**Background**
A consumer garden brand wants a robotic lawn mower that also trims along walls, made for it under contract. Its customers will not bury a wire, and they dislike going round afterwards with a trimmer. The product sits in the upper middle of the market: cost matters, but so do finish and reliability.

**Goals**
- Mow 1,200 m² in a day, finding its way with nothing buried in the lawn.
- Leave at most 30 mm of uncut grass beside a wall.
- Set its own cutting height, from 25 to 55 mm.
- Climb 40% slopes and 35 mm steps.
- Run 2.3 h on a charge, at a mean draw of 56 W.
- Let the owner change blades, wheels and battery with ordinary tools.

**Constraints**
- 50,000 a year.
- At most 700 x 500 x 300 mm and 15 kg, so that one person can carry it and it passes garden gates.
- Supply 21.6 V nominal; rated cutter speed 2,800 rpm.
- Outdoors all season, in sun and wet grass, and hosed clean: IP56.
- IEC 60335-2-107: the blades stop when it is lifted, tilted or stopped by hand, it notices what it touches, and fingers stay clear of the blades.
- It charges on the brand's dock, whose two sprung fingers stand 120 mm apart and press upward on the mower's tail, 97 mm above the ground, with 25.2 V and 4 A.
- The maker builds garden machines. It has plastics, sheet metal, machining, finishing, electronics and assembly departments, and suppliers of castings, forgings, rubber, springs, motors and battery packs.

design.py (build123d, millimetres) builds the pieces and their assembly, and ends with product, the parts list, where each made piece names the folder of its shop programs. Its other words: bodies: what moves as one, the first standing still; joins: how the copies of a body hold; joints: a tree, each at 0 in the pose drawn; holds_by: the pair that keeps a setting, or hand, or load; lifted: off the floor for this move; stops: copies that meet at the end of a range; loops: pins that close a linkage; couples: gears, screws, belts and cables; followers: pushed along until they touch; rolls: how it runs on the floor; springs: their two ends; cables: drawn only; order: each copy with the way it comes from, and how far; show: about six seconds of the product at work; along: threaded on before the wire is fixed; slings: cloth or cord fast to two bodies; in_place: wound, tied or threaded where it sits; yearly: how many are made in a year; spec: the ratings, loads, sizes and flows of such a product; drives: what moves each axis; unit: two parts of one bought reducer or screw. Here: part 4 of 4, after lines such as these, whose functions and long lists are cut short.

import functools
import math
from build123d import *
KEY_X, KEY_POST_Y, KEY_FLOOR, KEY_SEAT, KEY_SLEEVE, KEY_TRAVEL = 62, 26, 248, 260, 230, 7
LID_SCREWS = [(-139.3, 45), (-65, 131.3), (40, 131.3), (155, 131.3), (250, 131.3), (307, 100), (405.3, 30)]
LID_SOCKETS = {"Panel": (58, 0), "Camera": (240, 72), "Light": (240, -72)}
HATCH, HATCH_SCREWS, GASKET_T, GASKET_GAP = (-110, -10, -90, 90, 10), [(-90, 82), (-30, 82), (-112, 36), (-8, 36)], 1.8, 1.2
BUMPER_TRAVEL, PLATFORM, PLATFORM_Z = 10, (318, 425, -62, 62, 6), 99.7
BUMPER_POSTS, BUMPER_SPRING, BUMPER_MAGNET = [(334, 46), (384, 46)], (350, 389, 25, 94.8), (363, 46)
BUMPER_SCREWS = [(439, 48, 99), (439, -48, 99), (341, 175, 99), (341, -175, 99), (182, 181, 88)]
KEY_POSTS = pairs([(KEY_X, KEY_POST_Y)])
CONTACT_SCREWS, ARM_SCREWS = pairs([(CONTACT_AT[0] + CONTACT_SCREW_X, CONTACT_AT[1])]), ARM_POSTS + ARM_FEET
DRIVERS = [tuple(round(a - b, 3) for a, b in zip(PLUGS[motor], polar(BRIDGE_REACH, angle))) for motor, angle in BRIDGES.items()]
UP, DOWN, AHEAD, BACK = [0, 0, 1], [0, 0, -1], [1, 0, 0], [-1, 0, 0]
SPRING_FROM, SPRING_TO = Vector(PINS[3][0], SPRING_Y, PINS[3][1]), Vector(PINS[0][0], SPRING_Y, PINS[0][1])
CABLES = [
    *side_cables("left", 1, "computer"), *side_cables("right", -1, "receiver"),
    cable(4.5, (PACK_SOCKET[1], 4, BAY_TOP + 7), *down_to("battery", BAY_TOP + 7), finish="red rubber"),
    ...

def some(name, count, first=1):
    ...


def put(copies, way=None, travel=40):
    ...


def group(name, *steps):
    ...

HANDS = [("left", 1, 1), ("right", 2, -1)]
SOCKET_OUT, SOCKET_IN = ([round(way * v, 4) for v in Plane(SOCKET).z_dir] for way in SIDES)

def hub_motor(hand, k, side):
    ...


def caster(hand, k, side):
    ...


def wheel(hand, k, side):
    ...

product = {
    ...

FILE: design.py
    "followers": [{"joint": "deck float", "between": ["Float yoke-1", "Lift slider-1"], "toward": -1}],
    "slings": [["Bellows-1", "chassis", "deck"]],    # a rolling rubber boot, which never comes taut
    "springs": [
        {"copy": "Float spring-1", "from": ["upper links", list(SPRING_FROM)], "to": ["lower links", list(SPRING_TO)]},
        *({"copy": f"Bumper spring-{k}", "from": ["chassis", [BUMPER_SPRING[0], side * BUMPER_SPRING[2], BUMPER_SPRING[3]]],
           "to": ["bumper", [BUMPER_SPRING[1], side * BUMPER_SPRING[2], BUMPER_SPRING[3]]]} for _, k, side in HANDS),
        *({"copy": f"Key spring-{k}", "from": ["chassis", [*spot, KEY_FLOOR]], "to": ["stop key", [*spot, KEY_SEAT]]} for k, spot in enumerate(KEY_POSTS, 1)),
    ],
    "rolls": {"along": AHEAD, "wheels": [[f"{hand} {kind}", f"{name}-{k}"] for kind, name in (("wheel", "Tyre"), ("caster wheel", "Caster wheel")) for hand, k, _ in HANDS]},
    "drives": [
        *({"joint": f"{hand} wheel", "by": [f"Wheel stator-{k}", f"Wheel rotor-{k}"], "rated": 3.8, "peak": 8, "speed": 292} for hand, k, _ in HANDS),
        {"joint": "cut height", "by": ["Lift gearmotor-1", "Lead screw-1"], "rated": 50, "peak": 120, "speed": 4},
        {"joint": "main disc", "by": ["Blade motor-1", "Blade motor rotor-1"], "rated": 0.25, "peak": 0.4, "speed": 16800},
        {"joint": "edge disc", "by": ["Edge motor-1", "Edge motor rotor-1"], "rated": 0.08, "peak": 0.16, "speed": 21000},
    ],
    # Rails
    #   pack, 21.6 V (25.2 V full), 10 A and 20 A peak: blade socket in the bay, cable to the drive board's fuse; thermistor on its own lead
    #   dock, 25.2 V 4 A: two contact wires, through a fuse, a diode and a transistor that the controller shuts outside 0 to 45 C and when the pack is full
    #   wheel rail, pack volts, 4 A and 8 A peak: from the pack through a 10 A fuse; the stop latch blocks two phases of each wheel's bridge
    #   cutter rail, pack volts, 5 A and 9 A peak: from the pack through the safety relay, which the stop latch opens, or both casters hanging; 220 ohms precharge it
    #   5 V 3 A: step-down converter on the drive board, fed by pack or dock through a diode each and started by the power key or the dock, for computer, receiver, display, lamps and the motors' encoders
    #   3.3 V 0.3 A: regulator on the drive board, for both controllers, the stop latch, the tilt sensor and the stop, lift and bumper sensors
    # Loads and inputs
    #   wheel motors, 2 A and 4 A peak each, with Hall encoders: a three-phase bridge each, cable through the hollow axle
    #   blade motor, 3.4 A and 5.5 A peak, with Hall encoder: three-phase bridge, cable with a loop under the lid's dome
    #   edge motor, 1.4 A and 2.8 A peak, with Hall encoder: three-phase bridge, cable through plug and socket in the right wall
    #   lift motor, 0.2 A and 0.6 A peak, with encoder: H-bridge, lift cable
    #   no brakes or fans: the bridges short the windings, a standing field holds the wheels on a slope (also when stopped), and the lead screw locks itself
    #   all magnets stand north pole up, so that each linear Hall sensor rises with the field: stop key 13 to 80 mT, casters 67 to 9 mT, bumper 7 to 1 mT
    #   stop key (two Hall channels), power, start and home key, display and rain electrodes: panel board, panel cable through its plug on the lid to the drive board
    #   two potted lift sensors and two bumper Hall boards: a three-core cable each, to the controller's inputs
    #   cameras, through their plug on the lid, and Wi-Fi antenna: cables to the computing module; satellite and radio antenna: coaxial cables to the receiver
    #   camera lamp and light strip, 0.2 A and 0.3 A: a transistor each, two-core cables through the light plug on the lid
    "cables": CABLES,
    "order": [
        put("Tub-1"), put(["Caster bush-1", "Caster bush-3"], DOWN), put(["Caster bush-2", "Caster bush-4"], UP),
        group("edge socket", put("Edge socket-1"), put("Socket seal-1", SOCKET_IN, 20)), put("@edge socket", SOCKET_OUT, 20), put("Socket nut-1", SOCKET_IN, 10),
        put("Comb guard-1", DOWN, 60), put(some("Comb screw", 2), DOWN, 60),
        put(some("Charge contact", 2), DOWN, 60), put(some("Contact screw", 2), DOWN, 60), {"put": some("Contact potting", 2), "in_place": "poured"},
        put([*some("Battery pad", 2), "Battery socket-1"], DOWN, 70),
        put("Bellows-1", UP, 100), put("Bellows band-1", UP, 60),
        group("carrier", put("Motor carrier-1"), put("Motor seal-1", UP, 120), put(["Blade motor-1", "Blade motor rotor-1"], UP, 140), put(some("Motor screw", 4), DOWN),
              put("Disc hub-1", DOWN), put("Hub set screw-1", [0, 1, 0], 20)),
        group("tower", put("Lift tower-1"), put("Guide rod-1", UP, 90)),
        group("lift", put(["Lift gearmotor-1", "Lead screw-1", "Lead nut-1"]), put("Lift slider-1", UP, 70), put("Float yoke-1", UP), put("Yoke washer-1", UP),
              put("Yoke screw-1", UP), put("@tower", UP, 100), put("@carrier", BACK, 60),
              put(some("Link pin", 4), [0, 1, 0], 100), put(["Lift link-1", "Lift link-3"], [0, 1, 0]), put(["Lift link-2", "Lift link-4"], [0, -1, 0]), put("Float spring-1", [0, 1, 0], 20)),
        put("@lift", UP, 130), put(some("Lift screw", 6), UP, 100),
        put(some("Axle block", 2), UP), put(some("Block screw", 6), UP),
        *(step for hand in HANDS for step in hub_motor(*hand)), put(some("Axle clamp", 2), UP), put(some("Clamp screw", 8), UP),
        *(step for hand in HANDS for step in caster(*hand)),
        put("Heat sink-1", UP, 60), put(some("Thermal pad", len(DRIVERS)), UP),
        put(["Drive board-1", "Computing module-1", "RTK receiver-1", *some("Hall board", 2)], UP, 60), put([*some("Board screw", 14), *some("Sensor screw", 2, 3)], UP, 60),
        put("Lid seal-1", UP, 70),
        group("lid", put("Lid-1"), put(["Antenna grommet-1", *some("Sensor grommet", 2), *some("Socket seal", 3, 2), "Vent seal-1", "Ground plane-1"], UP), put("Vent-1", UP),
              put([f"{name} socket-1" for name in LID_SOCKETS], UP), put([*some("Socket nut", 3, 2), *some("Radio antenna", 2)], DOWN),
              put(some("Antenna screw", 3), UP), put("Satellite antenna-1", UP)),
        put("@lid", UP, 90), put(some("Lid screw", 2 * len(LID_SCREWS)), UP, 80),
        put(some("Lift sensor", 2), UP, 20), put(some("Sensor screw", 2), UP),    # they come with the lid, hanging on their leads
        group("key", put("Stop key-1"), put("Key magnet-1", DOWN)),
        group("panel board", put("Panel board-1"), put("Display-1", UP)),
        group("panel", put("Control panel-1"), put(some("Key spring", 2), UP), put("@key", UP), put(some("Key washer", 2), DOWN), put(some("Key screw", 2), DOWN),
              put("Keypad-1", DOWN), put("@panel board", DOWN), put(some("Panel board screw", 4), DOWN), put("Panel back-1", DOWN), put(["Panel grommet-1", "Rain grommet-1"], DOWN)),
        group("stereo camera", put("Camera bar-1"), put(some("Camera", 2), AHEAD)),
        group("visor", put("Visor-1"), put("Camera lamp-1", BACK), put("@stereo camera", BACK), put(some("Camera screw", 2), BACK)),
        group("hood", put("Hood-1"), put(some("Rain electrode", 2), UP), put("@panel", DOWN, 60), put(some("Panel screw", 4), DOWN), put("@visor", DOWN, 80), put(some("Visor screw", 2), DOWN)),
        group("light", put("Light guide-1"), put("LED strip-1", DOWN)),
        group("body", put("Shell-1"), put("@hood", UP, 110), put(some("Hood screw", 6), DOWN), put("@light", DOWN, 50), put(some("Guide screw", 4), DOWN),
              put("Fenders-1", DOWN, 160), put(some("Fender screw", 4), DOWN)),
        put([f"{name} plug-1" for name in LID_SOCKETS], UP),    # with the body held above the lid, on the slack of its leads
        put("@body", UP, 130), put(some("Cover screw", 6), DOWN, 100),
        group("bumper", put("Bumper frame-1"), put([*some("Bumper magnet", 2), *some("Bumper spring", 2)], UP), put("Bumper-1", UP), put(some("Bumper screw", len(BUMPER_SCREWS)), DOWN, 60)),
        put("@bumper", DOWN, 140), put(some("Slide washer", 4), DOWN), put(some("Slide screw", 4), DOWN),
        *(step for hand in HANDS for step in wheel(*hand)),
        group("edge cover", put("Edge cover-1"), put("Edge strip-1", [0, -1, 0])),
        group("edge disc", put("Edge disc-1"), put(some("Blade insert", 2, 4), UP)),
        group("edge module", put("Edge arm-1"), put(["Edge motor-1", "Edge motor rotor-1"], UP, 60), put(some("Edge motor screw", 3), DOWN), put("@edge disc", DOWN), put("Edge disc screw-1", DOWN),
              put(some("Blade", 2, 4), DOWN), put(some("Blade screw", 2, 4), DOWN), put("@edge cover", [0, -1, 0]), put(some("Edge cover screw", 2), [0, 1, 0], 20),
              put("Edge guard-1", DOWN, 60), put(some("Guard screw", 2), DOWN, 60)),
        put("Edge plug-1", SOCKET_OUT, 15), put("@edge module", DOWN, 120), put(some("Edge arm screw", len(ARM_SCREWS)), DOWN, 60),
        put("Deck shield-1", DOWN, 70), put(some("Shield screw", 3), DOWN),
        group("blade disc", put("Blade disc-1"), put(some("Blade insert", 3), UP)),
        put("@blade disc", DOWN), put(some("Disc screw", 3), DOWN), put(some("Blade", 3), DOWN), put(some("Blade screw", 3), DOWN),
        group("sliding disc", put("Sliding disc-1"), put(["Disc bearing outer ring-1", "Disc bearing inner ring-1"], UP)),
        put("@sliding disc", DOWN), put("Centre washer-1", DOWN), put("Centre screw-1", DOWN),
        put("Battery-1", DOWN, 70), put("Hatch gasket-1", DOWN), put("Battery hatch-1", DOWN), put(some("Hatch screw", 2 * len(HATCH_SCREWS)), DOWN),
    ],
    "show": [
        {"move": {"cut height": 20}, "seconds": 1},
        {"move": {"cut height": -15, "main disc": -720, "edge disc": 900}, "seconds": 1.2},
        {"light": True, "move": {"roll": 600, "main disc": -4320, "edge disc": 5400}, "seconds": 2.5, "steady": True},
        {"move": {"bumper": BUMPER_TRAVEL, "roll": 600 + BUMPER_TRAVEL}, "seconds": 0.3},
        {"move": {"bumper": 0, "roll": 450, "left caster.turn": 180, "right caster.turn": 180, "main disc": -5760, "edge disc": 7200}, "seconds": 1.2},
        {"move": {"stop key": KEY_TRAVEL}, "seconds": 0.4},
    ],
    "spec": {"size": [625, None, 270], "grams": 13600, "volts": 21.6, "watts": 56, "run_hours": 2.3, "ip": 56, "use": "outdoor", "rpm": 2800},
}
